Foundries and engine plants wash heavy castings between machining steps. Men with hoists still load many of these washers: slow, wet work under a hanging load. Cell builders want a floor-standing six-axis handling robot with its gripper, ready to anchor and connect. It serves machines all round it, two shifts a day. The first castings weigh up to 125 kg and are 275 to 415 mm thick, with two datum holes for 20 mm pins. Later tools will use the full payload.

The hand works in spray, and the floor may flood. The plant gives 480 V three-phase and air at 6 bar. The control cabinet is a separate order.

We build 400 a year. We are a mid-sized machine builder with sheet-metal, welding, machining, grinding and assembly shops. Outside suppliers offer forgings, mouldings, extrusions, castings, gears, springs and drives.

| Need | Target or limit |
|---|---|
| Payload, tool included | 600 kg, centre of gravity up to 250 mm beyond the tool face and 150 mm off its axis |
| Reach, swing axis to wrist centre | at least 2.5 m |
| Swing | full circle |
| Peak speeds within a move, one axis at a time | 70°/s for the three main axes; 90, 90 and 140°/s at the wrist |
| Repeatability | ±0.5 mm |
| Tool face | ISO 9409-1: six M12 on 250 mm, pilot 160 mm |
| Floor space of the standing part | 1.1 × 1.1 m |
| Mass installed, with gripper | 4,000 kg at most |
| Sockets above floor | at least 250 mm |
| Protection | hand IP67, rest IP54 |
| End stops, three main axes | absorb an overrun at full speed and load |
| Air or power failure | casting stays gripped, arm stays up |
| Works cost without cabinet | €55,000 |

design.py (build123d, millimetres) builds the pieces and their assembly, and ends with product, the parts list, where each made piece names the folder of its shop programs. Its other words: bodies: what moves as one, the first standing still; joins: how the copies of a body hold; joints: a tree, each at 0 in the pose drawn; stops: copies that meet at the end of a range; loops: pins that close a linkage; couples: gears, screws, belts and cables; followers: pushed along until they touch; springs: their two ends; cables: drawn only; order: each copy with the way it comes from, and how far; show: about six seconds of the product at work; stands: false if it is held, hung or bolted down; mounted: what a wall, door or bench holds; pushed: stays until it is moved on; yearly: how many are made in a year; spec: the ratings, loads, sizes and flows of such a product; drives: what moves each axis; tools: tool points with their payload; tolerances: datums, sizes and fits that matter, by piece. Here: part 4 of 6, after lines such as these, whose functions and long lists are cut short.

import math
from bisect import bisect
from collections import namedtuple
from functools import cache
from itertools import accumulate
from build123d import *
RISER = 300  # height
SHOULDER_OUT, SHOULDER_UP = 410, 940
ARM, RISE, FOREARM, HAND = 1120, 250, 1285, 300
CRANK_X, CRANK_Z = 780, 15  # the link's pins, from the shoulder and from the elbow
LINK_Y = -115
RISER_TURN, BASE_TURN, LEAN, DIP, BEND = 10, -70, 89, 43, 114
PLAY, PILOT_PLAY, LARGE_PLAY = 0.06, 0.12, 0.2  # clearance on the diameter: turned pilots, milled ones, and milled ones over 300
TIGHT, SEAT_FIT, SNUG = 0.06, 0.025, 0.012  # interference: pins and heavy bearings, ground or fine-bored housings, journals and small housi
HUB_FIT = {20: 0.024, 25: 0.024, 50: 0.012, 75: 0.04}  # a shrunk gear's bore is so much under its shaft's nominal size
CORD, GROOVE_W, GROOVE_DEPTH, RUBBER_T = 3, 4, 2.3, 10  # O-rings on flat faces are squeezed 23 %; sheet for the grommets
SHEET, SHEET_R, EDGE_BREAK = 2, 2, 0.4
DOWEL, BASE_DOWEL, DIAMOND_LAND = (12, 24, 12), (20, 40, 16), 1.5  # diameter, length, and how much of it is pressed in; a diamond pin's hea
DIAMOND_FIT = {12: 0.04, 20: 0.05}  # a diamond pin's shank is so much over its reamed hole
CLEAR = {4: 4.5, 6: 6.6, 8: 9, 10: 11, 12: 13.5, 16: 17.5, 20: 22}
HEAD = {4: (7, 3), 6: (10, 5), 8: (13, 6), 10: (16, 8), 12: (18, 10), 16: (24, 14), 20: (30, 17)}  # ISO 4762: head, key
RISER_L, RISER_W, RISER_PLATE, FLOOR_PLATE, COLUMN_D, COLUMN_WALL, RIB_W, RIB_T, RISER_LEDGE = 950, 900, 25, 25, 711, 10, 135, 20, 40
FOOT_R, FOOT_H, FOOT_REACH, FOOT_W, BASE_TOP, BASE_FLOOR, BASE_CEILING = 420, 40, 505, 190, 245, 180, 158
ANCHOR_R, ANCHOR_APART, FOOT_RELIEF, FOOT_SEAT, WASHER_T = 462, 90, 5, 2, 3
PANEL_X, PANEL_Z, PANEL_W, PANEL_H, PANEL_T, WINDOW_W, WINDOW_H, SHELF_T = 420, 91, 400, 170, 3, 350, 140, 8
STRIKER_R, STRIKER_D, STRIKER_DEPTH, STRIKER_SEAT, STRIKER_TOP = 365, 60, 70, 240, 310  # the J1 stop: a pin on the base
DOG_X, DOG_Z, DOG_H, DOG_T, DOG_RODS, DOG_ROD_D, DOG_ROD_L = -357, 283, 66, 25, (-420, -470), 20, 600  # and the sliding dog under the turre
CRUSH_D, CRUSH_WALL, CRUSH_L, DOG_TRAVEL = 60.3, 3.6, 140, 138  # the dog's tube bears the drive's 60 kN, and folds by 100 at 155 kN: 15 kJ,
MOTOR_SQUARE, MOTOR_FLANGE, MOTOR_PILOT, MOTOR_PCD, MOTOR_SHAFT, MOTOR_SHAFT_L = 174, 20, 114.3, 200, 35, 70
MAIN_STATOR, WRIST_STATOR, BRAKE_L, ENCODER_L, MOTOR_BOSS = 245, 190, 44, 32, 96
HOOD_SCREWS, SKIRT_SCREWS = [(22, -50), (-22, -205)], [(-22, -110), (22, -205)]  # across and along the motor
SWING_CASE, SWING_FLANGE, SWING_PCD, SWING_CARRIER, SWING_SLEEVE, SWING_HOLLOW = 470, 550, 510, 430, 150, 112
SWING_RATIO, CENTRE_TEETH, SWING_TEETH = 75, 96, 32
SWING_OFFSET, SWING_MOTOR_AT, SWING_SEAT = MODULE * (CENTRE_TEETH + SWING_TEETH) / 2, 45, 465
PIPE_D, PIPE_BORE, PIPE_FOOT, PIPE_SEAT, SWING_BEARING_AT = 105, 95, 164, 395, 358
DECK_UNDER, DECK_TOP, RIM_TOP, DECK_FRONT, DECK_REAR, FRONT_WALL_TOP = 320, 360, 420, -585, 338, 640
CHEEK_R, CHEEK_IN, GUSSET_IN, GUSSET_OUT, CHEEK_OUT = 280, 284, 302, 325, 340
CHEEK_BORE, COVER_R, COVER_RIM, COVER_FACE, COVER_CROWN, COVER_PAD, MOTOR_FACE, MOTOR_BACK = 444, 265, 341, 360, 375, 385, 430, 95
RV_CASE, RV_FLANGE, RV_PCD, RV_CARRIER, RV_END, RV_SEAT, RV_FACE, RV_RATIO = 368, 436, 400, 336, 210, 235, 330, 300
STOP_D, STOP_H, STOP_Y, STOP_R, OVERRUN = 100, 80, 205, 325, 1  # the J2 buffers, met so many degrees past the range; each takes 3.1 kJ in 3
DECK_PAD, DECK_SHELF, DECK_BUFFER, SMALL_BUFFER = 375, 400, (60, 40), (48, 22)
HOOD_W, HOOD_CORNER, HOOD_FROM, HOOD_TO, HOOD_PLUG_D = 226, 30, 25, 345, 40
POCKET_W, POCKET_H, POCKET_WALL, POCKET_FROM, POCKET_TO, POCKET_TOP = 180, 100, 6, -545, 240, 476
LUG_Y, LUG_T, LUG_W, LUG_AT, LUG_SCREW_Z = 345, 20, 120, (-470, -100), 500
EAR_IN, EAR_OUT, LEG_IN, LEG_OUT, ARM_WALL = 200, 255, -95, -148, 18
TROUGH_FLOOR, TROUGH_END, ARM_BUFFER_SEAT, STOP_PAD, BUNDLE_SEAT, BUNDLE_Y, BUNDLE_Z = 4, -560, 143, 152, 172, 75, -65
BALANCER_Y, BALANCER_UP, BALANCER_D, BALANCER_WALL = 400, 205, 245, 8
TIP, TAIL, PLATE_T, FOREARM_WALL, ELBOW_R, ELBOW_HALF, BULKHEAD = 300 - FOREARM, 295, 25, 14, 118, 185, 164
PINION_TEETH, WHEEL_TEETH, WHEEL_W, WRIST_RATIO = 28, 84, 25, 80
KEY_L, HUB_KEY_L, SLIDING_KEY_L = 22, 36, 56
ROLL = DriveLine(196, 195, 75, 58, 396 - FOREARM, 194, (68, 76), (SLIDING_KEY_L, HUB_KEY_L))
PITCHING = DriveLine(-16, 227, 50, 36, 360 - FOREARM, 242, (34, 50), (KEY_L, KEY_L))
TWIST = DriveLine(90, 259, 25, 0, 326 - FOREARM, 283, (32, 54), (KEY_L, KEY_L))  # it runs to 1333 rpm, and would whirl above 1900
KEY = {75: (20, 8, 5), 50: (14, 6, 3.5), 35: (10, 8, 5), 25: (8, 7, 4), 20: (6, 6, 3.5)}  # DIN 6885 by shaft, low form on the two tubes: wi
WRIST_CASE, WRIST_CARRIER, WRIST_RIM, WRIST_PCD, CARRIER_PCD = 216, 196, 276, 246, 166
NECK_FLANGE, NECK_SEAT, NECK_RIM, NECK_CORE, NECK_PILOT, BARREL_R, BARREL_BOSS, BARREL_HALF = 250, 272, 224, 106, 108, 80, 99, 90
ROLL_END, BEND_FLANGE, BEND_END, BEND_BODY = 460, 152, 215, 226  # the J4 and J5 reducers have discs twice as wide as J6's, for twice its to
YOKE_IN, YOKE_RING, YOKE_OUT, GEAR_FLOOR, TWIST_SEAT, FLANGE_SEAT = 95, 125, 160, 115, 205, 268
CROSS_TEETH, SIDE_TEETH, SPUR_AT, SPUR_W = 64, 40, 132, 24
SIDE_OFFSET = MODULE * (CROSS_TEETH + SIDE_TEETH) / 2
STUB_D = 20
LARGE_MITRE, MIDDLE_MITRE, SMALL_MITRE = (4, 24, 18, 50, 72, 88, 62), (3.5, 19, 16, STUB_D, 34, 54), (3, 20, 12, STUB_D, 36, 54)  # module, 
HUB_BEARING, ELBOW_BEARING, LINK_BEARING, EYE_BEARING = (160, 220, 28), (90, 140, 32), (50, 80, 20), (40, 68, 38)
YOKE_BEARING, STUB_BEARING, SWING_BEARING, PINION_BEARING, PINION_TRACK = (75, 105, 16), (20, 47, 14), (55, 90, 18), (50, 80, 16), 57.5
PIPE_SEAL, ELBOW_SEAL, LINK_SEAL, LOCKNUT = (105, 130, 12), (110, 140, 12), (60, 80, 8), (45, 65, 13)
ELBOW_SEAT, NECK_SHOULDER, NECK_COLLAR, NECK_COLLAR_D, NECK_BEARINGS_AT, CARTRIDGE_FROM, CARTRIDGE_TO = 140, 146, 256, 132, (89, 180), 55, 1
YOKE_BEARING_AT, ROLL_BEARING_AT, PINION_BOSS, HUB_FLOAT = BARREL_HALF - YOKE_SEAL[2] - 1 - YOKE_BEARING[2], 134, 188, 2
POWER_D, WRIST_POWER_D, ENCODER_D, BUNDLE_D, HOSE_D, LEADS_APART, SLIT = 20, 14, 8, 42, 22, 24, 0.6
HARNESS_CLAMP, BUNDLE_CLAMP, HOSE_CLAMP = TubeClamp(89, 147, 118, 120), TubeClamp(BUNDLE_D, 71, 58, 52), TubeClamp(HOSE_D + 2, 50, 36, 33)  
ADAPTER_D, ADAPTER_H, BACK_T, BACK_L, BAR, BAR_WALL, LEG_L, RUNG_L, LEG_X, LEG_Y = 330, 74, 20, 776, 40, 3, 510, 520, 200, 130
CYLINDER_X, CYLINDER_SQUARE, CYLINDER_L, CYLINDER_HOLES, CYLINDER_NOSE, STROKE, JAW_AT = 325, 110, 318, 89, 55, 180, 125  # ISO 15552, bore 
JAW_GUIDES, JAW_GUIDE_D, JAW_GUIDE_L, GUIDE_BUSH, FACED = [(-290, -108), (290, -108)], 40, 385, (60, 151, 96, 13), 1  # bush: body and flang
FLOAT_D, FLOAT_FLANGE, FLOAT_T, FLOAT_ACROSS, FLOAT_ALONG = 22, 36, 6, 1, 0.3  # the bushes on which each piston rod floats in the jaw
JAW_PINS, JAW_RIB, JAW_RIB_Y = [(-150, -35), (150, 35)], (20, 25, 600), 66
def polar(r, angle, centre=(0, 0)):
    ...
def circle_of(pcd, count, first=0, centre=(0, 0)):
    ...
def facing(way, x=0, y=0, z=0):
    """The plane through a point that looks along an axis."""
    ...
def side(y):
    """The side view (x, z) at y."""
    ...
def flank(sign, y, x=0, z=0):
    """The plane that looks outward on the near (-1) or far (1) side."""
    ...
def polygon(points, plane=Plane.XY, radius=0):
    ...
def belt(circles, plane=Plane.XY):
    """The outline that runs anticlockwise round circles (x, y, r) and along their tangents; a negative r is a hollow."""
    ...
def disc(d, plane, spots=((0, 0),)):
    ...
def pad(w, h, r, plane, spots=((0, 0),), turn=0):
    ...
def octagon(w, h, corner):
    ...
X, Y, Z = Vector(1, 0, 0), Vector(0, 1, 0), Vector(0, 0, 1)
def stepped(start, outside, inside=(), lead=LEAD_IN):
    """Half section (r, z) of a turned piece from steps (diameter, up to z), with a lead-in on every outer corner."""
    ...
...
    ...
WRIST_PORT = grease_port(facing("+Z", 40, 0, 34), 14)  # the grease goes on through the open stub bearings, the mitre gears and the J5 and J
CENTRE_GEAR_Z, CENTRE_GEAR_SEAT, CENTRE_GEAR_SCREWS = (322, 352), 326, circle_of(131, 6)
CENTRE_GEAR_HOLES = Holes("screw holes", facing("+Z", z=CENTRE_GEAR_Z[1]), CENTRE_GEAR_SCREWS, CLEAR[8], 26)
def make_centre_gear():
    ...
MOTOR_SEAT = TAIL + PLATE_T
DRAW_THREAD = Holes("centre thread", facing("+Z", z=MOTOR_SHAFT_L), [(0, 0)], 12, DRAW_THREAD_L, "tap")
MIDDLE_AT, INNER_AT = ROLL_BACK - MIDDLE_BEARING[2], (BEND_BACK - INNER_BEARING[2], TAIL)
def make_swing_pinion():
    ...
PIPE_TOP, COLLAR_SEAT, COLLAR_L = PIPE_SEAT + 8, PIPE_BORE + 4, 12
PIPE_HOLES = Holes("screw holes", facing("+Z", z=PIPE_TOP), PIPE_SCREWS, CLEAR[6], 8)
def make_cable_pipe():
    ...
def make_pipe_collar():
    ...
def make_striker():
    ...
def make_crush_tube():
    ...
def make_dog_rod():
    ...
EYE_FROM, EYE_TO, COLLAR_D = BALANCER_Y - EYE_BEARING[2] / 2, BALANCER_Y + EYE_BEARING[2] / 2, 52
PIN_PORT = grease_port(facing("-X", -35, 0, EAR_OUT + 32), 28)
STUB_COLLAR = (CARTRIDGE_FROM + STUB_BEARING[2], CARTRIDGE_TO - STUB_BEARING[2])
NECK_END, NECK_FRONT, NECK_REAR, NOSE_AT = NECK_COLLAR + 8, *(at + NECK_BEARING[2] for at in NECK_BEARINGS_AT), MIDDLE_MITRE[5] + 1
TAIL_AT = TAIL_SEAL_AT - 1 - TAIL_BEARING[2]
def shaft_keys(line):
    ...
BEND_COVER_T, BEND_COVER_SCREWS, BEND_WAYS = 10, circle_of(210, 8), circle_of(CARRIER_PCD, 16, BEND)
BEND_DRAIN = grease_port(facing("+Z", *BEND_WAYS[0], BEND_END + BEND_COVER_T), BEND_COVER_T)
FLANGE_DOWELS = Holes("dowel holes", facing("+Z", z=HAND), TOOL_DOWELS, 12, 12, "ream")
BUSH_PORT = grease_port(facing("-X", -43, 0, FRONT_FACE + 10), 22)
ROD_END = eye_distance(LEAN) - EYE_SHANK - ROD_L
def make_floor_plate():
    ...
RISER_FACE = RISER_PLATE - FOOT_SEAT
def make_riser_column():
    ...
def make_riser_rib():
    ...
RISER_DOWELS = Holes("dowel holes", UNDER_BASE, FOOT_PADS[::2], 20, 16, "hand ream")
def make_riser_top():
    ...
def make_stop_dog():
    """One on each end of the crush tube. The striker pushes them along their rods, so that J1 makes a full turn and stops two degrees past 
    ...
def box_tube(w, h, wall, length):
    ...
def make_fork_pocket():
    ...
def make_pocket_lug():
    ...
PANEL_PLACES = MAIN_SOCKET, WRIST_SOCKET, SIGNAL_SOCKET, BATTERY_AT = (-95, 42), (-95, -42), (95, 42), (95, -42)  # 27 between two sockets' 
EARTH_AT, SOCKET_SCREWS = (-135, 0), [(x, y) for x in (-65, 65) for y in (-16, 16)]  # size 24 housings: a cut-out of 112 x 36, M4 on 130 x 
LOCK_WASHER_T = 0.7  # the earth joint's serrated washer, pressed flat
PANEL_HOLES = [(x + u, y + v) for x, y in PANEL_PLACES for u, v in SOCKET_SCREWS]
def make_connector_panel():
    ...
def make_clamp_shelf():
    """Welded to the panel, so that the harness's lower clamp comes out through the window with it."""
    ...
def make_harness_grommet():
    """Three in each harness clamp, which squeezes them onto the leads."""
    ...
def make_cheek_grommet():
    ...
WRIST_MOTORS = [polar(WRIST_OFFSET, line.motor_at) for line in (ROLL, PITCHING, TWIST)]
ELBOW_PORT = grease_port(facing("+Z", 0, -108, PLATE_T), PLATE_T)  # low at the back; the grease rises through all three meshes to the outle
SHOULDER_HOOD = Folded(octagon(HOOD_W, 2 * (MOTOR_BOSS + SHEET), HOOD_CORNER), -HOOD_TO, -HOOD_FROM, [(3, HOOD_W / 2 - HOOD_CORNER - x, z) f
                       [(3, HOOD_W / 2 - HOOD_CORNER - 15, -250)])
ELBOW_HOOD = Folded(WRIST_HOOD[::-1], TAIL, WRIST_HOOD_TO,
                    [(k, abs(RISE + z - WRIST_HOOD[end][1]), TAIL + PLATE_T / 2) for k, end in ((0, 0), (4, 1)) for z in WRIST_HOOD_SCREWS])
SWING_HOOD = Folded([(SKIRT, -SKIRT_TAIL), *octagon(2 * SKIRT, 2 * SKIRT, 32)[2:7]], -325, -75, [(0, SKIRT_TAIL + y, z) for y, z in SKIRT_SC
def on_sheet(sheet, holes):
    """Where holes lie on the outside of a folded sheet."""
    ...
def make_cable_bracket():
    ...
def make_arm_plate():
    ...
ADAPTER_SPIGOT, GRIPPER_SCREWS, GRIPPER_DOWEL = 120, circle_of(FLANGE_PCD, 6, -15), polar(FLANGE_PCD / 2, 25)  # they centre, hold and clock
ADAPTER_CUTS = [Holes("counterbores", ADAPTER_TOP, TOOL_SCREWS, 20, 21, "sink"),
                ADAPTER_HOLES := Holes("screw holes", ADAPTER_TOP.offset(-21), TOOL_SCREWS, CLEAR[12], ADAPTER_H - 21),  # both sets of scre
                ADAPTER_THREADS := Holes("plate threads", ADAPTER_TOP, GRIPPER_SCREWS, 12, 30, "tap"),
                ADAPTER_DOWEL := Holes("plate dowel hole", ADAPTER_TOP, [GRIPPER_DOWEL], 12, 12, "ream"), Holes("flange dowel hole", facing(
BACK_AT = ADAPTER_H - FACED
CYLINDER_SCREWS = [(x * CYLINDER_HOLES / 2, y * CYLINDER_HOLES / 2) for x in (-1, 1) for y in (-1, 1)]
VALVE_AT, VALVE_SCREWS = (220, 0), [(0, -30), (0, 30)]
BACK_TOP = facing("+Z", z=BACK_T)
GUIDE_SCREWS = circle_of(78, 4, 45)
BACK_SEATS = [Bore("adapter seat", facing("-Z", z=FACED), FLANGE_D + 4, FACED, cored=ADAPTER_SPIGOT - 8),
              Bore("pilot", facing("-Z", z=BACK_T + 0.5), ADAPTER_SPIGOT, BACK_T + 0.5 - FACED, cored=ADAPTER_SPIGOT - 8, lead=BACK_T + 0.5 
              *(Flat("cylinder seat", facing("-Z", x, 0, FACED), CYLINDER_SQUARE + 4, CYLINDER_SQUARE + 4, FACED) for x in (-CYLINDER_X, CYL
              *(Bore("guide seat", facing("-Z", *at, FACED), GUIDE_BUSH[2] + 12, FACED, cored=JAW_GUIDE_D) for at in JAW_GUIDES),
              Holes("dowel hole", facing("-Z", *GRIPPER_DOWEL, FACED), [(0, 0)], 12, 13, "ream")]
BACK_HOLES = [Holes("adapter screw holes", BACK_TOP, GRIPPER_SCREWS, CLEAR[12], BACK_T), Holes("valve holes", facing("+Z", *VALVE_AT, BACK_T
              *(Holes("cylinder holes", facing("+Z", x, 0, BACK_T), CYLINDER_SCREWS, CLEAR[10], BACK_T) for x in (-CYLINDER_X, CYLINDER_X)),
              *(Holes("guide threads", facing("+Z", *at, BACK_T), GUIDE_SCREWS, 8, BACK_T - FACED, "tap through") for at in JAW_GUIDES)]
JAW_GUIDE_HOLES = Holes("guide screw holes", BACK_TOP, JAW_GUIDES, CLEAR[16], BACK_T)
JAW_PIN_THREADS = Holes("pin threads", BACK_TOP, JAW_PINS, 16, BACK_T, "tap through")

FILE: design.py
JAW_HOLES = [Holes("rod screw holes", BACK_TOP, circle_of(2 * CYLINDER_X, 2), FLOAT_D + 2 * FLOAT_ACROSS, BACK_T), JAW_GUIDE_HOLES, JAW_PIN_THREADS]
JAW_SEATS = [Bore("guide rod seat", facing("-Z", *at, FACED), JAW_GUIDE_D + 4, FACED) for at in JAW_GUIDES]  # the rods' screws are tightened with the rods in their bushes
GUIDE_ROD = stepped(-JAW_GUIDE_L, [(JAW_GUIDE_D, 0)])
FLOAT_L = FLOAT_T + (BACK_T + FLOAT_ALONG) / 2
FLOATING_BUSH = stepped(0, [(FLOAT_FLANGE, FLOAT_T), (FLOAT_D, FLOAT_L)], [(CLEAR[12], FLOAT_L)], 0.3)
GUIDE_THREAD = Holes("thread", facing("+Z"), [(0, 0)], 16, 28, "tap")


def gripper_plate_blank():
    with BuildSketch() as blank:
        Rectangle(BACK_L, CYLINDER_SQUARE + 16)
        Rectangle(2 * LEG_X + BAR + 16, 2 * LEG_Y + BAR + 16)
        with Locations(*JAW_GUIDES):
            Rectangle(130, 2 * (LEG_Y + JAW_GUIDES[0][1]) + BAR + 16)
        fillet(blank.vertices(), 10)
        with Locations(*JAW_GUIDES):
            Circle(JAW_GUIDE_D / 2 + 2, mode=Mode.SUBTRACT)
        with GridLocations(2 * CYLINDER_X, 1, 2, 1):
            Circle(CYLINDER_NOSE / 2 + 0.5, mode=Mode.SUBTRACT)
        Circle(50, mode=Mode.SUBTRACT)
    return blank.sketch


def make_gripper_plate():
    with BuildPart() as plate:
        extrude(gripper_plate_blank(), BACK_T)
        break_edges(plate)
        machine(*BACK_SEATS, *BACK_HOLES)
    return plate.part


def make_gripper_leg():
    return box_tube(BAR, BAR, BAR_WALL, LEG_L)


def make_gripper_rung():
    return box_tube(BAR, BAR, BAR_WALL, RUNG_L)


def gripper_jaw_blank():
    """One bar on both rods, with a way through to the plate's screws under it."""
    with BuildSketch() as blank:
        add(polygon(octagon(2 * CYLINDER_X + 80, 180, 55), radius=10))
        with Locations(*((x, y + 25) for x, y in JAW_GUIDES)):
            RectangleRounded(60, 110, 20)
        with Locations(*GRIPPER_SCREWS):
            Circle(11, mode=Mode.SUBTRACT)
    return blank.sketch


def make_gripper_jaw():
    with BuildPart() as jaw:
        extrude(gripper_jaw_blank(), BACK_T)
        break_edges(jaw)
        machine(*JAW_SEATS, *JAW_HOLES)
    return jaw.part


def make_jaw_rib():
    with BuildPart() as rib:
        extrude(pad(*JAW_RIB[:2], 0, Plane.XY), JAW_RIB[2])
    return rib.part


def make_guide_rod():
    with BuildPart() as rod:
        spin(GUIDE_ROD)
        machine(GUIDE_THREAD)
    return rod.part


def make_floating_bush():
    with BuildPart() as bush:
        spin(FLOATING_BUSH)
    return bush.part


# ================================================================ bought parts
@cache
def cap_screw(d, length):
    head, key = HEAD[d]
    with BuildPart() as screw:
        spin([(0, -length), (d / 2 - 0.6, -length), (d / 2, 0.6 - length), (d / 2, 0), (head / 2, 0), (head / 2, 0.9 * d), (0.44 * head, d), (0, d)])
        with BuildSketch(Plane.XY.offset(d)):
            RegularPolygon(key / 2, 6, major_radius=False)
        extrude(amount=-0.55 * d, mode=Mode.SUBTRACT)
    return screw.part


def countersunk_screw(length):
    with BuildPart() as screw:
        spin([(0, -length), (4, -length), (5, 1 - length), (5, -6.2), (11.2, 0), (0, 0)])
        with BuildSketch():
            RegularPolygon(3, 6, major_radius=False)
        extrude(amount=-4.4, mode=Mode.SUBTRACT)
    return screw.part


@cache
def ring(bore, outside, width, start=0, lead=0.3):
    with BuildPart() as part:
        spin(stepped(start, [(outside, start + width)], [(bore, start + width)], lead))
    return part.part


def dowel(d, length, _):
    return ring(0, d, length, lead=d / 10)


def diamond_pin(d, length, shank):
    """A round shank, and a head that is relieved along X, so that it locates along Y only."""
    r, head, lead = (d + DIAMOND_FIT[d]) / 2, (d - PLAY) / 2, d / 10
    flanks = [(DIAMOND_LAND / 2, -head), (0.6 * r, 0), (DIAMOND_LAND / 2, head), (d, d), (d, -d)]
    with BuildPart() as pin:
        spin([(0, 0), (r - lead, 0), (r, lead), (r, shank), (head, shank), (head, length - lead), (head - lead, length), (0, length)])
        for s in (-1, 1):
            extrude(polygon([(s * x, y) for x, y in flanks], Plane.XY.offset(shank)), length, dir=Z, mode=Mode.SUBTRACT)
    return pin.part


def raceway(bore, outside, width, play):
    """The steps along which a bearing's two rings meet: shoulder, rolling elements, shoulder."""
    shoulder, track = (bore + outside) / 2 + play, bore + 0.75 * (outside - bore) + play
    return [(shoulder, width / 4 - play / 2), (track, 3 * width / 4 + play / 2), (shoulder, width)]


def inner_ring(bearing):
    with BuildPart() as part:
        spin(stepped(0, raceway(*bearing, 0), [bearing[::2]], 0.3))
    return part.part


def outer_ring(bearing):
    with BuildPart() as part:
        spin(stepped(0, [bearing[1:]], raceway(*bearing, PLAY), 0.3))
    return part.part


def set_screw(length):
    with BuildPart() as screw:
        add(ring(0, 8, length, -length, 0.6))
        with BuildSketch():
            RegularPolygon(2, 6, major_radius=False)
        extrude(amount=-3, mode=Mode.SUBTRACT)
    return screw.part


@cache
def o_ring(bore):
    with BuildPart() as seal:
        Torus((bore + CORD) / 2, CORD / 2)
    return seal.part


def hexagon_nut(d, flats, height):
    with BuildPart() as nut:
        with BuildSketch():
            RegularPolygon(flats / 2, 6, major_radius=False)
            Circle(d / 2, mode=Mode.SUBTRACT)
        extrude(amount=height)
    return nut.part


def make_locknut():
    with BuildPart() as nut:
        add(ring(*LOCKNUT, lead=1))
        with PolarLocations(LOCKNUT[1] / 2, 4):
            Box(5, 6, 30, mode=Mode.SUBTRACT)
    return nut.part


@cache
def key(shaft, length=KEY_L):
    width, height, _ = KEY[shaft]
    with BuildPart() as part:
        extrude(pad(width, length, width / 2 - 0.01, Plane.XY), height)
    return part.part


def add_key(shaft, start, end):
    """The key that comes fitted to a bought shaft."""
    width, reach = keyway(shaft)
    extrude(pad(reach - 0.3, width, 0, Plane.XY.offset(start), [((reach - 0.3) / 2, 0)]), end - start)


MOTOR_BODY = octagon(MOTOR_SQUARE, MOTOR_SQUARE, 52)
POWER_PLUG, ENCODER_PLUG, PLUG_BACK = 112, 84, 35


@cache
def stator(length):
    with BuildPart() as case:
        extrude(pad(MOTOR_SQUARE, MOTOR_SQUARE, 14, Plane.XY), -MOTOR_FLANGE)
        extrude(polygon(MOTOR_BODY), length, dir=-Z)
        spin(stepped(0, [(MOTOR_PILOT, 2), (109, 6), (MOTOR_PILOT, 8)], lead=0))
        extrude(disc(38, side(-80), [(0, PLUG_BACK - length)]), POWER_PLUG - 80)
        extrude(disc(CLEAR[12], Plane.XY, MOTOR_SCREWS), -MOTOR_FLANGE, mode=Mode.SUBTRACT)
        spin(stepped(-length, [(30 + PLAY, 20 - length), (102, -28), (MOTOR_SHAFT + PLAY, 8)], lead=0), mode=Mode.SUBTRACT)
        if length == MAIN_STATOR:
            for holes in STATOR_THREADS:
                extrude(disc(20, holes.face, holes.spots), -12)
            machine(*STATOR_THREADS)
    return case.part


STATOR_THREADS = [Holes("hood threads", flank(1, MOTOR_BOSS), upright(HOOD_SCREWS, 1), 8, 13, "tap"), Holes("hood threads", facing("+X", MOTOR_BOSS), SKIRT_SCREWS, 8, 13, "tap")]


@cache
def rotor(length):
    with BuildPart() as shaft:
        spin(stepped(-length - BRAKE_L - 15, [(12, -length - BRAKE_L + 1), (30, 20.1 - length), (100, -28.1), (MOTOR_SHAFT, MOTOR_SHAFT_L)]))
        add_key(MOTOR_SHAFT, 16, 60)
        machine(DRAW_THREAD)
    return shaft.part


def make_brake():
    with BuildPart() as brake:
        extrude(polygon(MOTOR_BODY), BRAKE_L, dir=-Z)
        extrude(disc(30.2, Plane.XY), -BRAKE_L, mode=Mode.SUBTRACT)
    return brake.part


def make_encoder():
    with BuildPart() as encoder:
        spin(stepped(-ENCODER_L, [(130, 0)], lead=4))
        extrude(disc(22, side(-55), [(0, -ENCODER_L / 2)]), ENCODER_PLUG - 55)
        extrude(disc(12.2, Plane.XY), -16, mode=Mode.SUBTRACT)
    return encoder.part


def unit_part(start, outside, inside=(), *cuts):
    with BuildPart() as part:
        spin(stepped(start, outside, inside))
        machine(*cuts)
    return part.part


SWING_GROOVE, SHOULDER_GROOVE = groove(facing("-Z", z=BASE_TOP), 478), groove(facing("+Z", MOTOR_BACK, 0, RV_FACE), 109)
HUB_GROOVE, BEND_COVER_GROOVE = groove(facing("-Z", z=RV_SEAT), 372), groove(facing("+Z", z=BEND_END), 190)
CASE_GROOVES = [groove(face, 222) for face in (facing("+Z", z=TIP + FOREARM), facing("-Z", z=YOKE_RING), facing("-Z", z=TWIST_SEAT))]  # roll, bend, twist
CARRIER_GROOVES = [groove(facing("-Z", z=z), 140) for z in (NECK_SEAT, BARREL_HALF)]
SWING_CASE_HOLES = Holes("case holes", facing("+Z", z=BASE_TOP + 40), SWING_CASE_SCREWS, CLEAR[16], 40)
SWING_CARRIER_THREADS = Holes("carrier threads", facing("+Z", z=DECK_UNDER), DECK_SCREWS, 16, 32, "tap")
SWING_SLEEVE_THREADS = Holes("gear threads", facing("+Z", z=CENTRE_GEAR_SEAT), CENTRE_GEAR_SCREWS, 8, 17, "tap")


def make_swing_case():
    return unit_part(190, [(SWING_CASE, BASE_TOP), (SWING_FLANGE, BASE_TOP + 40), (SWING_CASE, 308)], [(SWING_HOLLOW, 200), (SWING_CARRIER + PLAY, 308)], SWING_CASE_HOLES, SWING_GROOVE,
                     Holes("grease ways", facing("-Z", z=190), circle_of(340, 4), 20, 10, "sink"))


def make_swing_carrier():
    return unit_part(200.1, [(SWING_CARRIER, DECK_UNDER)], [(SWING_SLEEVE + PLAY, DECK_UNDER)], SWING_CARRIER_THREADS)


def make_swing_input():
    return unit_part(200.1, [(SWING_SLEEVE, CENTRE_GEAR_SEAT)], [(SWING_HOLLOW, CENTRE_GEAR_SEAT)], SWING_SLEEVE_THREADS)


RV_CASE_HOLES = Holes("case holes", facing("+Z", z=RV_SEAT + 40), HUB_SCREWS, CLEAR[16], 40)
RV_CARRIER_THREADS = Holes("carrier threads", facing("+Z", z=RV_FACE), CARRIER_SCREWS, 16, 29, "tap")
RV_PIN_HOLE = Holes("pin hole", facing("+Z", z=RV_FACE), [CARRIER_PIN], 12, 13, "ream")


def make_shoulder_case():
    return unit_part(RV_END, [(RV_CASE, RV_SEAT), (RV_FLANGE, RV_SEAT + 40), (RV_CASE, RV_FACE - 10)], [(60, RV_END + 10), (RV_CARRIER + PLAY, RV_FACE - 10)], RV_CASE_HOLES, HUB_GROOVE)


def make_shoulder_carrier():
    return unit_part(RV_END + 10.1, [(RV_CARRIER, RV_FACE)], (), RV_CARRIER_THREADS, RV_PIN_HOLE, SHOULDER_GROOVE, Bore("input", facing("+Z", MOTOR_BACK, 0, RV_END), 60 + PLAY, 125))


def make_shoulder_input():
    with BuildPart() as gear:
        spin(stepped(RV_END + 10.1, [(60, MOTOR_FACE - 12)], [(0, MOTOR_FACE - MOTOR_SHAFT_L), (MOTOR_SHAFT + PLAY / 2, MOTOR_FACE - 12)]))
        cut_keyway(MOTOR_SHAFT, MOTOR_FACE - MOTOR_SHAFT_L, MOTOR_FACE)
    return gear.part


ROLL_CASE_HOLES = Holes("case holes", facing("-Z", z=289), CASE_SCREWS, CLEAR[10], 11)
ROLL_CARRIER_HOLES = Holes("carrier holes", facing("+Z", z=NECK_SEAT + 140), OUTPUT_SCREWS, CLEAR[12], 140)
ROLL_PORT, ROLL_DRAIN = (grease_port(radial(WRIST_RIM / 2, angle, 288), 40) for angle in (45, 225))  # the unit leads its inlet to the far side of the discs


def make_roll_case():
    return unit_part(278, [(WRIST_RIM, 300), (WRIST_CASE, ROLL_END)], [(WRIST_CARRIER + PLAY, ROLL_END - 10), (188, ROLL_END)],
                     Holes("counterbores", facing("-Z", z=278), CASE_SCREWS, 18, 11, "sink"), ROLL_CASE_HOLES, CASE_GROOVES[0], *ROLL_PORT, *ROLL_DRAIN)


ROLL_INPUT_AT = ROLL.front + FOREARM - 2


def make_roll_carrier():
    return unit_part(NECK_SEAT, [(WRIST_CARRIER, ROLL_END - 10.1), (120, ROLL_END)], [(78, ROLL_INPUT_AT - 0.1), (96 + PLAY, ROLL_END - 20.1), (104 + PLAY, ROLL_END - 9.9), (96 + PLAY, ROLL_END)],
                     Holes("counterbores", facing("+Z", z=ROLL_END), OUTPUT_SCREWS, 20, ROLL_END - NECK_SEAT - ROLL_CARRIER_HOLES.depth, "sink"), ROLL_CARRIER_HOLES, CARRIER_GROOVES[0])


def make_roll_input():
    with BuildPart() as sleeve:
        spin(stepped(ROLL_INPUT_AT, [(96, ROLL_END - 20), (104, ROLL_END - 10), (96, ROLL_END)], [(ROLL.d + PLAY / 2, ROLL_END)]))
        cut_keyway(ROLL.d, ROLL_INPUT_AT, ROLL_END)
    return sleeve.part


BEND_INSIDE = BEND_END - 9
BEND_CARRIER_HOLES = Holes("carrier holes", facing("+Z", z=BARREL_HALF + 100), OUTPUT_SCREWS, CLEAR[12], 100)
BEND_CASE_HOLES = Holes("case holes", facing("+Z", z=BEND_FLANGE), CASE_SCREWS, CLEAR[10], BEND_FLANGE - YOKE_RING)  # steel on iron: their friction holds 14.8 kN m
BEND_CASE_THREADS = Holes("cover threads", facing("+Z", z=BEND_END), BEND_COVER_SCREWS, 6, 13, "tap")


def make_bend_case():
    return unit_part(YOKE_IN + 2, [(WRIST_CASE, YOKE_RING), (WRIST_RIM, BEND_FLANGE), (BEND_BODY, BEND_END)], [(WRIST_CARRIER + PLAY, BEND_INSIDE), (38 + PLAY, BEND_END)],
                     Holes("ways for driver and grease", facing("+Z", z=BEND_END), BEND_WAYS, 20, BEND_END - BEND_INSIDE, "sink"), BEND_CASE_HOLES, BEND_CASE_THREADS, CASE_GROOVES[1], BEND_COVER_GROOVE)


def make_bend_carrier():
    return unit_part(BARREL_HALF - 5, [(124, BARREL_HALF), (WRIST_CARRIER, BEND_INSIDE - 0.1)], [(80, BARREL_HALF + 1), (56 + PLAY, BEND_INSIDE - 20.1), (64 + PLAY, BEND_INSIDE - 9.9), (40, BEND_INSIDE - 0.1)],
                     Holes("counterbores", facing("+Z", z=BEND_INSIDE), OUTPUT_SCREWS, 20, BEND_INSIDE - BARREL_HALF - BEND_CARRIER_HOLES.depth, "sink"), BEND_CARRIER_HOLES, CARRIER_GROOVES[1])


def make_bend_input():
    with BuildPart() as shaft:
        spin(stepped(42, [(PITCHING.d + SNUG, LARGE_MITRE[5]), (56, BEND_INSIDE - 20), (64, BEND_INSIDE - 10), (38, BEND_END - 1)]))
        add_key(PITCHING.d, 56, 84)
    return shaft.part


TWIST_CASE_HOLES = Holes("case holes", facing("+Z", z=TWIST_SEAT + 30), CASE_SCREWS, CLEAR[10], 30)
TWIST_CARRIER_THREADS = Holes("carrier threads", facing("+Z", z=FLANGE_SEAT), FLANGE_SCREWS, 12, 22, "tap")
TWIST_DRAIN = grease_port(radial(WRIST_RIM / 2, 45, 250), 40)
CARRIER_CAP = (0, 32, 7)  # shuts the bore through which an anvil backs the input shaft as its gear goes on


def make_twist_case():
    return unit_part(TWIST_SEAT - 11, [(WRIST_CASE, TWIST_SEAT), (WRIST_RIM, 262)], [(26 + PLAY, 202), (WRIST_CARRIER + PLAY, 262)],
                     Holes("counterbores", facing("+Z", z=262), CASE_SCREWS, 18, 232 - TWIST_SEAT, "sink"), TWIST_CASE_HOLES, CASE_GROOVES[2], *TWIST_DRAIN)


def make_twist_carrier():
    return unit_part(202.1, [(WRIST_CARRIER, FLANGE_SEAT)], [(40 + PLAY, 250), (CARRIER_CAP[1] - TIGHT, FLANGE_SEAT)], TWIST_CARRIER_THREADS)


def make_twist_input():
    with BuildPart() as shaft:
        spin(stepped(SIDE_OFFSET + 24, [(STUB_D, SIDE_OFFSET + SMALL_MITRE[5]), (26, 202.1), (40, 249.9)]))
        add_key(STUB_D, SIDE_OFFSET + 30, SIDE_OFFSET + 52)
    return shaft.part


@cache
def mitre_gear(module, teeth, face, bore, hub, mounting, recess=0):
    """A stock mitre gear about Z, the apex of its pitch cone at the origin."""
    cone, twin = module * teeth / math.sqrt(2), teeth * math.sqrt(2)
    toe, root = 1 - face / cone, -1.25 * module
    on_cone = lambda along, up: ((along + up) / math.sqrt(2), (along - up) / math.sqrt(2))
    flank_points = [polar(r, half_tooth(module, twin, r, 0.3)) for r in (cone + module * k for k in (-1.6, -0.9, -0.45, 0, 0.5, 1))]
    heel = [Vector(r, way * y, z) for way in (-1, 1) for x, y in flank_points[::-way] for r, z in [on_cone(cone, x - cone)]]
    tooth = Solid.make_loft([Wire.make_polygon([p * f for p in heel]) for f in (toe, 1)], ruled=True)
    front, back = on_cone(cone * toe - 0.4, root * toe), on_cone(cone + 0.4, root - 5)
    with BuildPart() as gear:
        spin([((bore - HUB_FIT[bore]) / 2, front[1]), front, on_cone(cone + 0.4, root), back, (hub / 2, back[1]), (hub / 2, mounting), ((bore - HUB_FIT[bore]) / 2, mounting)])
        with PolarLocations(0, teeth):
            add(tooth)
        cut_keyway(bore, 0, mounting)
        if recess:
            spin(stepped(0, [(2 * cone, front[1] - 1), (recess, front[1] + 5)], lead=0), mode=Mode.SUBTRACT)  # clears the pair that runs inside it
    return gear.part


SOCKET_THREADS = Holes("threads", facing("-Z"), SOCKET_SCREWS, 4, 11, "tap")
VALVE_THREADS = Holes("threads", facing("+Z"), VALVE_SCREWS, 8, 15, "tap")
CYLINDER_THREADS = Holes("threads", facing("+Z"), CYLINDER_SCREWS, 10, 21, "tap")
JAW_THREAD = Holes("thread", facing("+Z", z=JAW_AT - FLOAT_T - ADAPTER_H), [(0, 0)], 12, 26, "tap")
CYLINDER_PORT, PORT_D, PORT_PITCH, PORT_L = facing("-Y", 0, -CYLINDER_SQUARE / 2, 18 - CYLINDER_L), 21, 1.814, 12  # G1/2
GUIDE_HOLES = Holes("screw holes", facing("-Z", z=-GUIDE_BUSH[3]), GUIDE_SCREWS, CLEAR[8], GUIDE_BUSH[3])
CHECK_VALVE_H, SENSOR_AT, SENSOR_L = 45, (CYLINDER_SQUARE / 2, 22, -60), 200
BOX_H, VALVE_H, GLAND_H = 60, 50, 20
HOSE_GLAND = Plane((76, 30, 32), Z, polar(1, 25))
BOX_GLANDS = [(x, y) for x in (-45, 15, -15) for y in (20, -20)]  # power and encoder lead of each wrist motor


def make_socket():
    with BuildPart() as socket:
        extrude(pad(140, 43, 4, Plane.XY), 16)
        extrude(pad(120, 43, 4, Plane.XY), 29)
        for s in (-1, 1):  # a locking lever round each end, on pegs in the long sides
            extrude(disc(8, side(0), [(s * 30, 14)]), 26, both=True)
            lever = Plane((s * 24, 0, 8), (s * 5, 0, 2), (-s * 2, 0, 5))
            extrude(polygon([(0, -28.5), (62, -28.5), (62, 28.5), (0, 28.5), (0, 25), (54, 25), (54, -25), (0, -25)], lever), 10, dir=lever.z_dir)
        extrude(pad(111, 35, 2, Plane.XY.offset(12)), 17, mode=Mode.SUBTRACT)
        extrude(pad(110, 34, 2, Plane.XY), -GLAND_H)  # the frame with its six modules
        machine(SOCKET_THREADS)
    return socket.part


def make_battery_box():
    with BuildPart() as box:
        extrude(pad(144, 43, 4, Plane.XY), 88)
        fillet(box.edges().group_by(Axis.Z)[-1], 3)
        machine(SOCKET_THREADS)
    return box.part


def make_junction_box():
    with BuildPart() as box:
        extrude(pad(156, 80, 6, Plane.XY), PANEL_T)
        extrude(pad(116, 80, 6, Plane.XY), BOX_H)
        extrude(disc(22, Plane.XY.offset(BOX_H), BOX_GLANDS), GLAND_H)
        extrude(disc(32, HOSE_GLAND), -30)
        extrude(disc(BUNDLE_D + 9, Plane.XY), -GLAND_H)
        extrude(disc(CLEAR[6], Plane.XY, BOX_SCREWS), PANEL_T, mode=Mode.SUBTRACT)
    return box.part


def buffer(d, height, stud):
    return unit_part(-1.5 * stud, [(stud, 0), (d, height)])


def make_grease_nipple():
    with BuildPart() as nipple:
        spin([(0, -5), (3.5, -5), (4, -4.5), (4, 1), (2.4, 4), (2.4, 6), (3.25, 7.5), (2, 10), (0, 10)])
        with BuildSketch():
            RegularPolygon(4.5, 6, major_radius=False)
        extrude(amount=3)
    return nipple.part


def make_hood_plug():
    return unit_part(-7, [(HOOD_PLUG_D + 0.8, -SHEET), (HOOD_PLUG_D - 0.2, 0), (HOOD_PLUG_D + 10, 8)], [(HOOD_PLUG_D - 3, 6), (0, 8)])


def tube_clamp(size):
    with BuildPart() as clamp:
        extrude(pad(30, size.length, 6, Plane.XY), size.height)
        extrude(disc(size.d, facing("+X", z=size.height / 2)), 15, both=True, mode=Mode.SUBTRACT)
        extrude(disc(CLEAR[6], Plane.XY, circle_of(size.apart, 2, 90)), size.height, mode=Mode.SUBTRACT)
    return clamp.part


def make_earth_terminal():
    with BuildPart() as terminal:
        extrude(belt([(0, 0, 6), (22, 0, 3)]), 1)
        extrude(disc(6, facing("+X", 12, 0, 3.5)), 12)
        extrude(disc(6.4, Plane.XY), 1, mode=Mode.SUBTRACT)
    return terminal.part


def make_air_cylinder():
    with BuildPart() as barrel:
        extrude(pad(CYLINDER_SQUARE, CYLINDER_SQUARE, 10, Plane.XY), -CYLINDER_L)
        with BuildSketch(Plane.XY.offset(-40)):
            with PolarLocations(CYLINDER_SQUARE / 2, 4), GridLocations(1, 44, 1, 2):
                Rectangle(10, 14)
        extrude(amount=80 - CYLINDER_L, mode=Mode.SUBTRACT)
        extrude(disc(CYLINDER_NOSE, Plane.XY), 38)
        spin(stepped(40 - CYLINDER_L, [(100, 80 + STROKE - CYLINDER_L), (25 + PLAY, 38)], lead=0), mode=Mode.SUBTRACT)
        extrude(disc(PORT_D, CYLINDER_PORT), -PORT_L - 2, mode=Mode.SUBTRACT)
        machine(CYLINDER_THREADS)
    return barrel.part


def make_cylinder_rod():
    return unit_part(40 - CYLINDER_L, [(100 - PLAY, 80 - CYLINDER_L), (25, JAW_THREAD.face.origin.Z)], (), JAW_THREAD)


def make_check_valve():
    return unit_part(-PORT_L, [(PORT_D, 0), (30, CHECK_VALVE_H)])


def make_jaw_sensor():
    with BuildPart() as sensor:
        extrude(pad(10, 14, 0, Plane.XY), -SENSOR_L)
    return sensor.part


def make_guide_bush():
    body, length, flange, thick = GUIDE_BUSH
    return unit_part(-length, [(body, -thick), (flange, 0)], [(JAW_GUIDE_D + 0.1, 0)], GUIDE_HOLES)


def make_locating_pin():
    with BuildPart() as pin:
        spin([(0, -18), (7, -18), (8, -17), (8, 0), (25, 0), (25, 10), (10, 10), (10, 28), (6, 35), (0, 35)])
        extrude(pad(10, 50, 0, Plane.XY, circle_of(56, 2)), 10, mode=Mode.SUBTRACT)
    return pin.part


def make_valve():
    with BuildPart() as valve:
        extrude(pad(50, 100, 4, Plane.XY), -VALVE_H)
        machine(VALVE_THREADS)
    return valve.part


# ================================================================ where everything stands
SIDES, FLIP = (-1, 1), Rot(180, 0, 0)
RISER_TOP = Pos(0, 0, RISER - RISER_FACE) * Rot(0, 0, RISER_TURN)
TURRET = Pos(0, 0, RISER)
BASE = TURRET * Rot(0, 0, BASE_TURN)
SHOULDER = TURRET * Pos(-SHOULDER_OUT, 0, SHOULDER_UP)
LOWER = SHOULDER * Rot(0, 90 - LEAN, 0)
CRANK = SHOULDER * Rot(0, -DIP, 0)
ELBOW = LOWER * Pos(-ARM, 0, 0)
UPPER = Pos(ELBOW.position) * Rot(0, -DIP, 0)
LINK = Pos((CRANK * Pos(CRANK_X, LINK_Y, CRANK_Z)).position) * Rot(0, 90 - LEAN, 0) * Rot(-90, 0, 0)
WRIST = UPPER * Pos(-FOREARM, 0, RISE)
YOKE = WRIST * Rot(0, -BEND, 0)
SHAFTS = UPPER * facing("+X", z=RISE).location
NECK = WRIST * facing("+X").location
HAND_AXIS = YOKE * facing("-X").location
GRIPPER = HAND_AXIS * Pos(0, 0, HAND)
PANEL = BASE * PANEL_FACE.location
DOG = TURRET * facing("+Y", DOG_X, 0, DOG_Z).location


def outward(frame, sign, y=0, x=0, z=0):
    return frame * flank(sign, y, x, z).location


def spot(frame, x=0, y=0, z=0):
    return (frame * Pos(x, y, z)).position


def way(frame, x=0, y=0, z=0):
    return (spot(frame, x, y, z) - frame.position).normalized()


LINES = (ROLL, PITCHING, TWIST)
MAIN_MOTORS = [TURRET * Pos(*SWING_MOTOR, SWING_SEAT) * Rot(0, 0, SWING_MOTOR_AT - 90) * FLIP,
               *(SHOULDER * Plane((MOTOR_BACK, s * MOTOR_FACE, 0), X * s, Y * -s).location for s in SIDES)]
MAIN_ROTORS = [TURRET * Pos(*SWING_MOTOR, SWING_SEAT) * Rot(0, 0, meshing(CENTRE_TEETH, SWING_TEETH, SWING_MOTOR_AT)) * FLIP,
               *(outward(SHOULDER, s, MOTOR_FACE, MOTOR_BACK) * FLIP for s in SIDES)]
ELBOW_MOTORS = [SHAFTS * Pos(*at, MOTOR_SEAT) * Rot(0, 0, turn) * FLIP for at, turn in zip(WRIST_MOTORS, (0, 0, 180))]
ELBOW_ROTORS = [SHAFTS * Pos(*at, MOTOR_SEAT) * Rot(0, 0, meshing(WHEEL_TEETH, PINION_TEETH, line.motor_at)) * FLIP for at, line in zip(WRIST_MOTORS, LINES)]
BALANCERS = [Plane(spot(ELBOW, y=s * BALANCER_Y), Y.cross(along), along).location for s in SIDES for along in [spot(SHOULDER, z=BALANCER_UP) - ELBOW.position]]
RODS = [place * Pos(0, 0, ROD_END) for place in BALANCERS]
EYES = [place for s in SIDES for place in (outward(ELBOW, s), outward(SHOULDER, s, z=BALANCER_UP))]
LINK_EYES = [LINK * Pos(x, 0, 0) * turn for x in (0, -ARM) for turn in (Rot(), FLIP)]
CRANK_PIN_AT, LINK_PIN_AT = outward(CRANK, -1, 0, CRANK_X, CRANK_Z), outward(UPPER, 1, 0, CRANK_X, CRANK_Z)
CARTRIDGES = [outward(YOKE, -1, 0, x) for x in (0, -SIDE_OFFSET)]
CROSS_TURN = -BEND
SIDE_TURN = meshing(CROSS_TEETH, SIDE_TEETH, 180 - CROSS_TURN) + CROSS_TURN
STUBS = [place * Rot(0, 0, turn) for place, turn in zip(CARTRIDGES, (CROSS_TURN, SIDE_TURN))]
BEND_INPUT = outward(WRIST, 1) * Rot(0, 0, 180 / LARGE_MITRE[1])
TWIST_INPUT = HAND_AXIS * Rot(0, 0, 180 / SMALL_MITRE[1] - SIDE_TURN)
LUGS = [TURRET * Plane((x, s * LUG_Y, LUG_SCREW_Z), X * -s, Y * s).location for s in SIDES for x in LUG_AT]

BRACKET = TURRET * facing("+X", z=BRACKET_SEAT).location
TAIL_AXIS, JUNCTION = UPPER * facing("+X").location, UPPER * BOX_FACE.location
CYLINDERS = [GRIPPER * Pos(s * CYLINDER_X, 0, ADAPTER_H) for s in SIDES]
VALVE = GRIPPER * Pos(*VALVE_AT, BACK_AT)
JAW = GRIPPER * Pos(0, 0, JAW_AT)
GUIDES = [GRIPPER * Pos(*at, ADAPTER_H) for at in JAW_GUIDES]
SENSORS = [place * Pos(s * SENSOR_AT[0], *SENSOR_AT[1:]) for s, place in zip(SIDES, CYLINDERS)]
HARNESS_CLAMPS = [BASE * BASE_CLAMP_FACE.location, TURRET * TURRET_CLAMP_FACE.location]
HARNESS_ENDS = [place * Plane((0, 0, HARNESS_CLAMP.height / 2), Z, -X).location for place in HARNESS_CLAMPS]  # Z runs along the harness


def screws(frames, holes, d, length, lift=0):
    """A cap screw in each of the holes, in each of the frames."""
    return [frame * seat * cap_screw(d, length) for frame in frames for seat in seats(holes, lift)]


def o_rings(frames, grooves):
    return [frame * cut.face.offset(CORD / 2).location * o_ring(cut.d - CORD - GROOVE_W) for frame, cut in zip(frames, grooves)]


def pin_seat(frame, holes, k=0, centre=(0, 0, 0)):
    """The floor of a pin's hole, with X toward the pilot or round dowel that centres the joint."""
    floor = seats(holes, -holes.depth)[k]
    toward = Plane(floor).to_local_coords(Vector(centre))
    return frame * floor * Rot(0, 0, math.degrees(math.atan2(toward.Y, toward.X)))


def cover_holes(sign, name):
    return next(cut for cut in cover_cuts(sign) if cut.name == name)


def each(places, part):
    return [place * part for place in places]


if __name__ == "__main__":
    hubs = [outward(CRANK, -1), outward(LOWER, 1)]
    cheeks = [outward(SHOULDER, s) for s in SIDES]
    elbow_seats = [outward(UPPER, s, ELBOW_SEAT) for s in SIDES]
    link_seats = [place * Pos(0, 0, 5) for place in LINK_EYES]
    eye_seats = [place * Pos(0, 0, EYE_FROM) for place in EYES]
    middle_seat, inner_seats = SHAFTS * Pos(0, 0, MIDDLE_AT), [SHAFTS * Pos(0, 0, z) for z in INNER_AT]
    thrust_seat, neck_seat, nose_seat, tail_seat = (NECK * Pos(0, 0, z) for z in (*NECK_BEARINGS_AT, NOSE_AT, TAIL_AT))
    roll_keys, bend_keys, twist_keys = ([SHAFTS * seat.face.location for seat in shaft_keys(line)] for line in LINES)
    stub_seats = [place * Pos(0, 0, z) for place in CARTRIDGES for z in (CARTRIDGE_FROM, STUB_COLLAR[1])]
    hub_seat, roll_seat = outward(LOWER, 1, LEG_OUT), SHAFTS * Pos(0, 0, ROLL_BEARING_AT)
    yoke_seat, swing_seat, pinion_seat = outward(WRIST, -1, YOKE_BEARING_AT), TURRET * Pos(*SWING_MOTOR, SWING_BEARING_AT), UPPER * PINION_SEAT.face.location
    nut_seats = [BASE * Pos(*at, -RISER_FACE) * FLIP for at in ANCHORS]
    hood_holes = [frame * hole.location for frame, sheet in zip((*MAIN_MOTORS, TAIL_AXIS), (SWING_HOOD, SHOULDER_HOOD, SHOULDER_HOOD, ELBOW_HOOD)) for hole in on_sheet(sheet, sheet.holes)]
    buffer_seats = [frame * seat for frame, holes in ((LOWER, ARM_BUFFER_THREAD), (CRANK, CRANK_BUFFER_THREAD), (CRANK, WEIGHT_BUFFER_THREAD)) for seat in seats(holes)]
    inlets = [(TURRET, SWING_PORT), *((place, SHOULDER_PORT) for place in cheeks), (SHAFTS * Pos(0, 0, TAIL), ELBOW_PORT), (outward(YOKE, -1, YOKE_OUT), WRIST_PORT), (NECK, ROLL_PORT),
              *((place, PIN_PORT) for place in EYES[::2]), *((LINK, port) for port in LINK_PORTS), *((place, BUSH_PORT) for place in BALANCERS)]
    outlets = [(CRANK, CRANK_DRAIN), (LOWER, ARM_DRAIN), (UPPER, TUNNEL_DRAIN), (NECK, ROLL_DRAIN), (outward(YOKE, 1), BEND_DRAIN), (HAND_AXIS, TWIST_DRAIN)]
    dowel_seats = [pin_seat(UPPER, PLATE_DOWEL_HOLES), *(pin_seat(TURRET, cut) for cut in TURRET_CUTS if "dowel" in cut.name)]
    diamond_seats = [*(pin_seat(place, cover_holes(s, "carrier pin hole")) for s, place in zip(SIDES, cheeks)), pin_seat(UPPER, PLATE_DOWEL_HOLES, 1, seats(PLATE_DOWEL_HOLES)[0].position),
                     pin_seat(HAND_AXIS, FLANGE_DOWELS), pin_seat(GRIPPER, ADAPTER_DOWEL)]
    assembly = Compound(children=[
        Rot(0, 0, RISER_TURN) * make_floor_plate(),  # Floor plate-1
        Pos(0, 0, FLOOR_PLATE) * make_riser_column(),  # Riser column-1
        *each([Rot(0, 0, BASE_TURN + 45 + 90 * k) * facing("-Y", COLUMN_D / 2, RIB_T / 2, FLOOR_PLATE).location for k in range(4)], make_riser_rib()),  # Riser rib
        RISER_TOP * make_riser_top(),  # Riser top-1
        BASE * make_base(),  # Base-1
        pin_seat(RISER_TOP, RISER_DOWELS) * dowel(*BASE_DOWEL),  # Base dowel-1
        pin_seat(RISER_TOP, RISER_DOWELS, 1) * diamond_pin(*BASE_DOWEL),  # Base diamond pin-1
        *each([*(BASE * seat for seat in seats(ANCHOR_SEATS, -ANCHOR_SEATS.depth)), *nut_seats], ring(21, 37, WASHER_T, lead=0)),  # Base washer
        *screws([BASE], ANCHOR_SEATS, 20, 90, WASHER_T - ANCHOR_SEATS.depth),  # Base screw
        *each([place * Pos(0, 0, WASHER_T) for place in nut_seats], hexagon_nut(20, 30, 18)),  # Base nut
        *each([DOG * Pos(0, 0, z) for z in (-DOG_HALF, CRUSH_L / 2)], make_stop_dog()),  # Stop dog
        DOG * Pos(0, 0, -CRUSH_L / 2) * make_crush_tube(),  # Crush tube-1
        *each([DOG * Pos(x - DOG_X, 0, -DOG_ROD_L / 2) for x in DOG_RODS], make_dog_rod()),  # Dog rod
        *each([TURRET * seat for seat in seats(DOG_SET_SCREWS, 20 - (DOG_H - DOG_ROD_D) / 2)], set_screw(20)),  # Dog screw
        BASE * Pos(STRIKER_R, 0, 0) * make_striker(),  # Striker-1
        PANEL * make_connector_panel(),  # Connector panel-1
        HARNESS_CLAMPS[0] * Pos(0, 0, -SHELF_T) * make_clamp_shelf(),  # Clamp shelf-1
        *each([PANEL * Pos(*at, PANEL_T) for at in (MAIN_SOCKET, WRIST_SOCKET)], make_socket()),  # Socket
        PANEL * Pos(*SIGNAL_SOCKET, PANEL_T) * make_socket(),  # Signal socket-1
        PANEL * Pos(*BATTERY_AT, PANEL_T) * make_battery_box(),  # Battery box-1
        *each([PANEL * Pos(*at, 0) * FLIP for at in PANEL_HOLES], cap_screw(4, 12)),  # Socket screw
        PANEL * Pos(*EARTH_AT, PANEL_T) * cap_screw(6, 12),  # Earth screw-1
        PANEL * Pos(*EARTH_AT, 0) * FLIP * make_earth_terminal(),  # Earth terminal-1
        PANEL * Pos(*EARTH_AT, -1) * FLIP * ring(6.4, 11, LOCK_WASHER_T, lead=0),  # Earth lock washer-1
        PANEL * Pos(*EARTH_AT, -1 - LOCK_WASHER_T) * FLIP * hexagon_nut(6, 10, 5.2),  # Earth nut-1
        *each([PANEL * Pos(*at, PANEL_T) for at in PANEL_SCREWS], cap_screw(6, 16)),  # Panel screw
        BASE * Pos(0, 0, BASE_FLOOR - 13) * ring(*PIPE_SEAL),  # Pipe seal-1
        BASE * make_swing_case(),  # Swing reducer case-1
        TURRET * make_swing_carrier(),  # Swing reducer carrier-1
        TURRET * make_swing_input(),  # Swing reducer input-1
        *o_rings([BASE], [SWING_GROOVE]),  # Swing O-ring
        *screws([BASE], SWING_CASE_HOLES, 16, 70),  # Swing case screw
        TURRET * make_centre_gear(),  # Centre gear-1
        *screws([TURRET], CENTRE_GEAR_HOLES, 8, 40),  # Centre gear screw
        TURRET * make_turret(),  # Turret-1
        *screws([TURRET], DECK_HOLES, 16, 80),  # Deck screw
        TURRET * make_cable_pipe(),  # Cable pipe-1
        *screws([TURRET], PIPE_HOLES, 6, 20),  # Pipe screw
        *each([TURRET * Pos(0, 0, PIPE_FOOT) * FLIP, TURRET * Pos(0, 0, PIPE_TOP)], make_pipe_collar()),  # Pipe collar
        *each(HARNESS_CLAMPS, tube_clamp(HARNESS_CLAMP)),  # Harness clamp
        *each([place * Pos(*at, HARNESS_CLAMP.height) for place in HARNESS_CLAMPS for at in HARNESS_SCREWS], cap_screw(6, 130)),  # Harness clamp screw
        *each([place * Pos(0, 0, RUBBER_T * (k - 1.5)) for place in HARNESS_ENDS for k in range(3)], make_harness_grommet()),  # Harness grommet
        *each([TURRET * facing("-Y", OUTLET[0], s * GUSSET_OUT + RUBBER_T * (s < 0), OUTLET[1]).location for s in SIDES], make_cheek_grommet()),  # Cheek grommet
        BRACKET * make_cable_bracket(),  # Cable bracket-1
        *each([TURRET * Pos(*at, BRACKET_SEAT + SHEET) for at in BRACKET_SCREWS], cap_screw(8, 12)),  # Bracket screw
        *each(buffer_seats, buffer(*SMALL_BUFFER, 10)),  # Buffer
        *each([TURRET * seat for seat in seats(DECK_BUFFER_THREADS)], buffer(*DECK_BUFFER, 10)),  # Deck buffer
        *each([TURRET * seat.location for seat in STOP_SEATS], buffer(STOP_D, STOP_H, 12)),  # Arm buffer
        *each([frame * port[0].face.location for frame, port in inlets], make_grease_nipple()),  # Grease nipple
        *each([frame * port[0].face.location for frame, port in outlets], set_screw(8)),  # Drain plug
        *each([BASE * SWING_DRAIN.location, UPPER * ELBOW_OUTLET.face.location], cap_screw(12, 16)),  # Drain screw
        *each([TURRET * facing("+X", POCKET_FROM, s * (LUG_Y + LUG_T + POCKET_W / 2), POCKET_TOP - POCKET_H / 2).location for s in SIDES], make_fork_pocket()),  # Fork pocket
        *each(LUGS, make_pocket_lug()),  # Pocket lug
        *each([place * Pos(*at, LUG_T) for place in LUGS for at in LUG_SCREWS], cap_screw(16, 45)),  # Lug screw
        *each(MAIN_MOTORS, stator(MAIN_STATOR)),  # Main stator
        *each(MAIN_ROTORS, rotor(MAIN_STATOR)),  # Main rotor
        *each([place * Pos(0, 0, -MAIN_STATOR) for place in MAIN_MOTORS], make_brake()),  # Main brake
        *each([place * Pos(0, 0, -MAIN_STATOR - BRAKE_L) for place in MAIN_MOTORS], make_encoder()),  # Main encoder
        *each(ELBOW_MOTORS, stator(WRIST_STATOR)),  # Wrist stator
        *each(ELBOW_ROTORS, rotor(WRIST_STATOR)),  # Wrist rotor
        *each([place * Pos(0, 0, -WRIST_STATOR) for place in ELBOW_MOTORS], make_brake()),  # Wrist brake
        *each([place * Pos(0, 0, -WRIST_STATOR - BRAKE_L) for place in ELBOW_MOTORS], make_encoder()),  # Wrist encoder
        *each([place * Pos(0, 0, 4) for place in MAIN_MOTORS + ELBOW_MOTORS], o_ring(109)),  # Motor O-ring
        *each([place * Pos(*at, -MOTOR_FLANGE) * FLIP for place in MAIN_MOTORS + ELBOW_MOTORS for at in MOTOR_SCREWS], cap_screw(12, 40)),  # Motor screw
        MAIN_ROTORS[0] * make_swing_pinion(),  # Swing pinion-1
        swing_seat * inner_ring(SWING_BEARING),  # Swing bearing inner-1
        swing_seat * outer_ring(SWING_BEARING),  # Swing bearing outer-1
        *each(hubs, make_shoulder_case()),  # Shoulder reducer case
        *each(cheeks, make_shoulder_carrier()),  # Shoulder reducer carrier
        *each([place * Pos(MOTOR_BACK, 0, 0) for place in cheeks], make_shoulder_input()),  # Shoulder reducer input
        *o_rings(cheeks, [SHOULDER_GROOVE] * 2),  # Shoulder O-ring
        *o_rings(hubs, [HUB_GROOVE] * 2),  # Hub O-ring
        *screws(hubs, RV_CASE_HOLES, 16, 80),  # Hub screw
        cheeks[0] * make_crank_cover(),  # Crank cover-1
        cheeks[1] * make_arm_cover(),  # Arm cover-1
        *[screw for s, place in zip(SIDES, cheeks) for screw in screws([place], cover_holes(s, "ring holes"), 16, 50)],  # Ring screw
        *screws(cheeks, cover_holes(1, "carrier holes"), 16, 80),  # Carrier screw
        LOWER * make_lower_arm(),  # Lower arm-1
        LOWER * Pos(0, 0, TROUGH_FLOOR) * make_arm_plate(),  # Arm plate-1
        *screws([LOWER], CABLE_COVER_THREADS, 8, 12, SHEET),  # Arm plate screw
        LOWER * BUNDLE_FACE.location * tube_clamp(BUNDLE_CLAMP),  # Bundle clamp-1
        *screws([LOWER], BUNDLE_THREADS, 6, 70, BUNDLE_CLAMP.height),  # Bundle clamp screw
        CRANK * make_crank(),  # Crank-1
        hub_seat * inner_ring(HUB_BEARING),  # Hub bearing inner-1
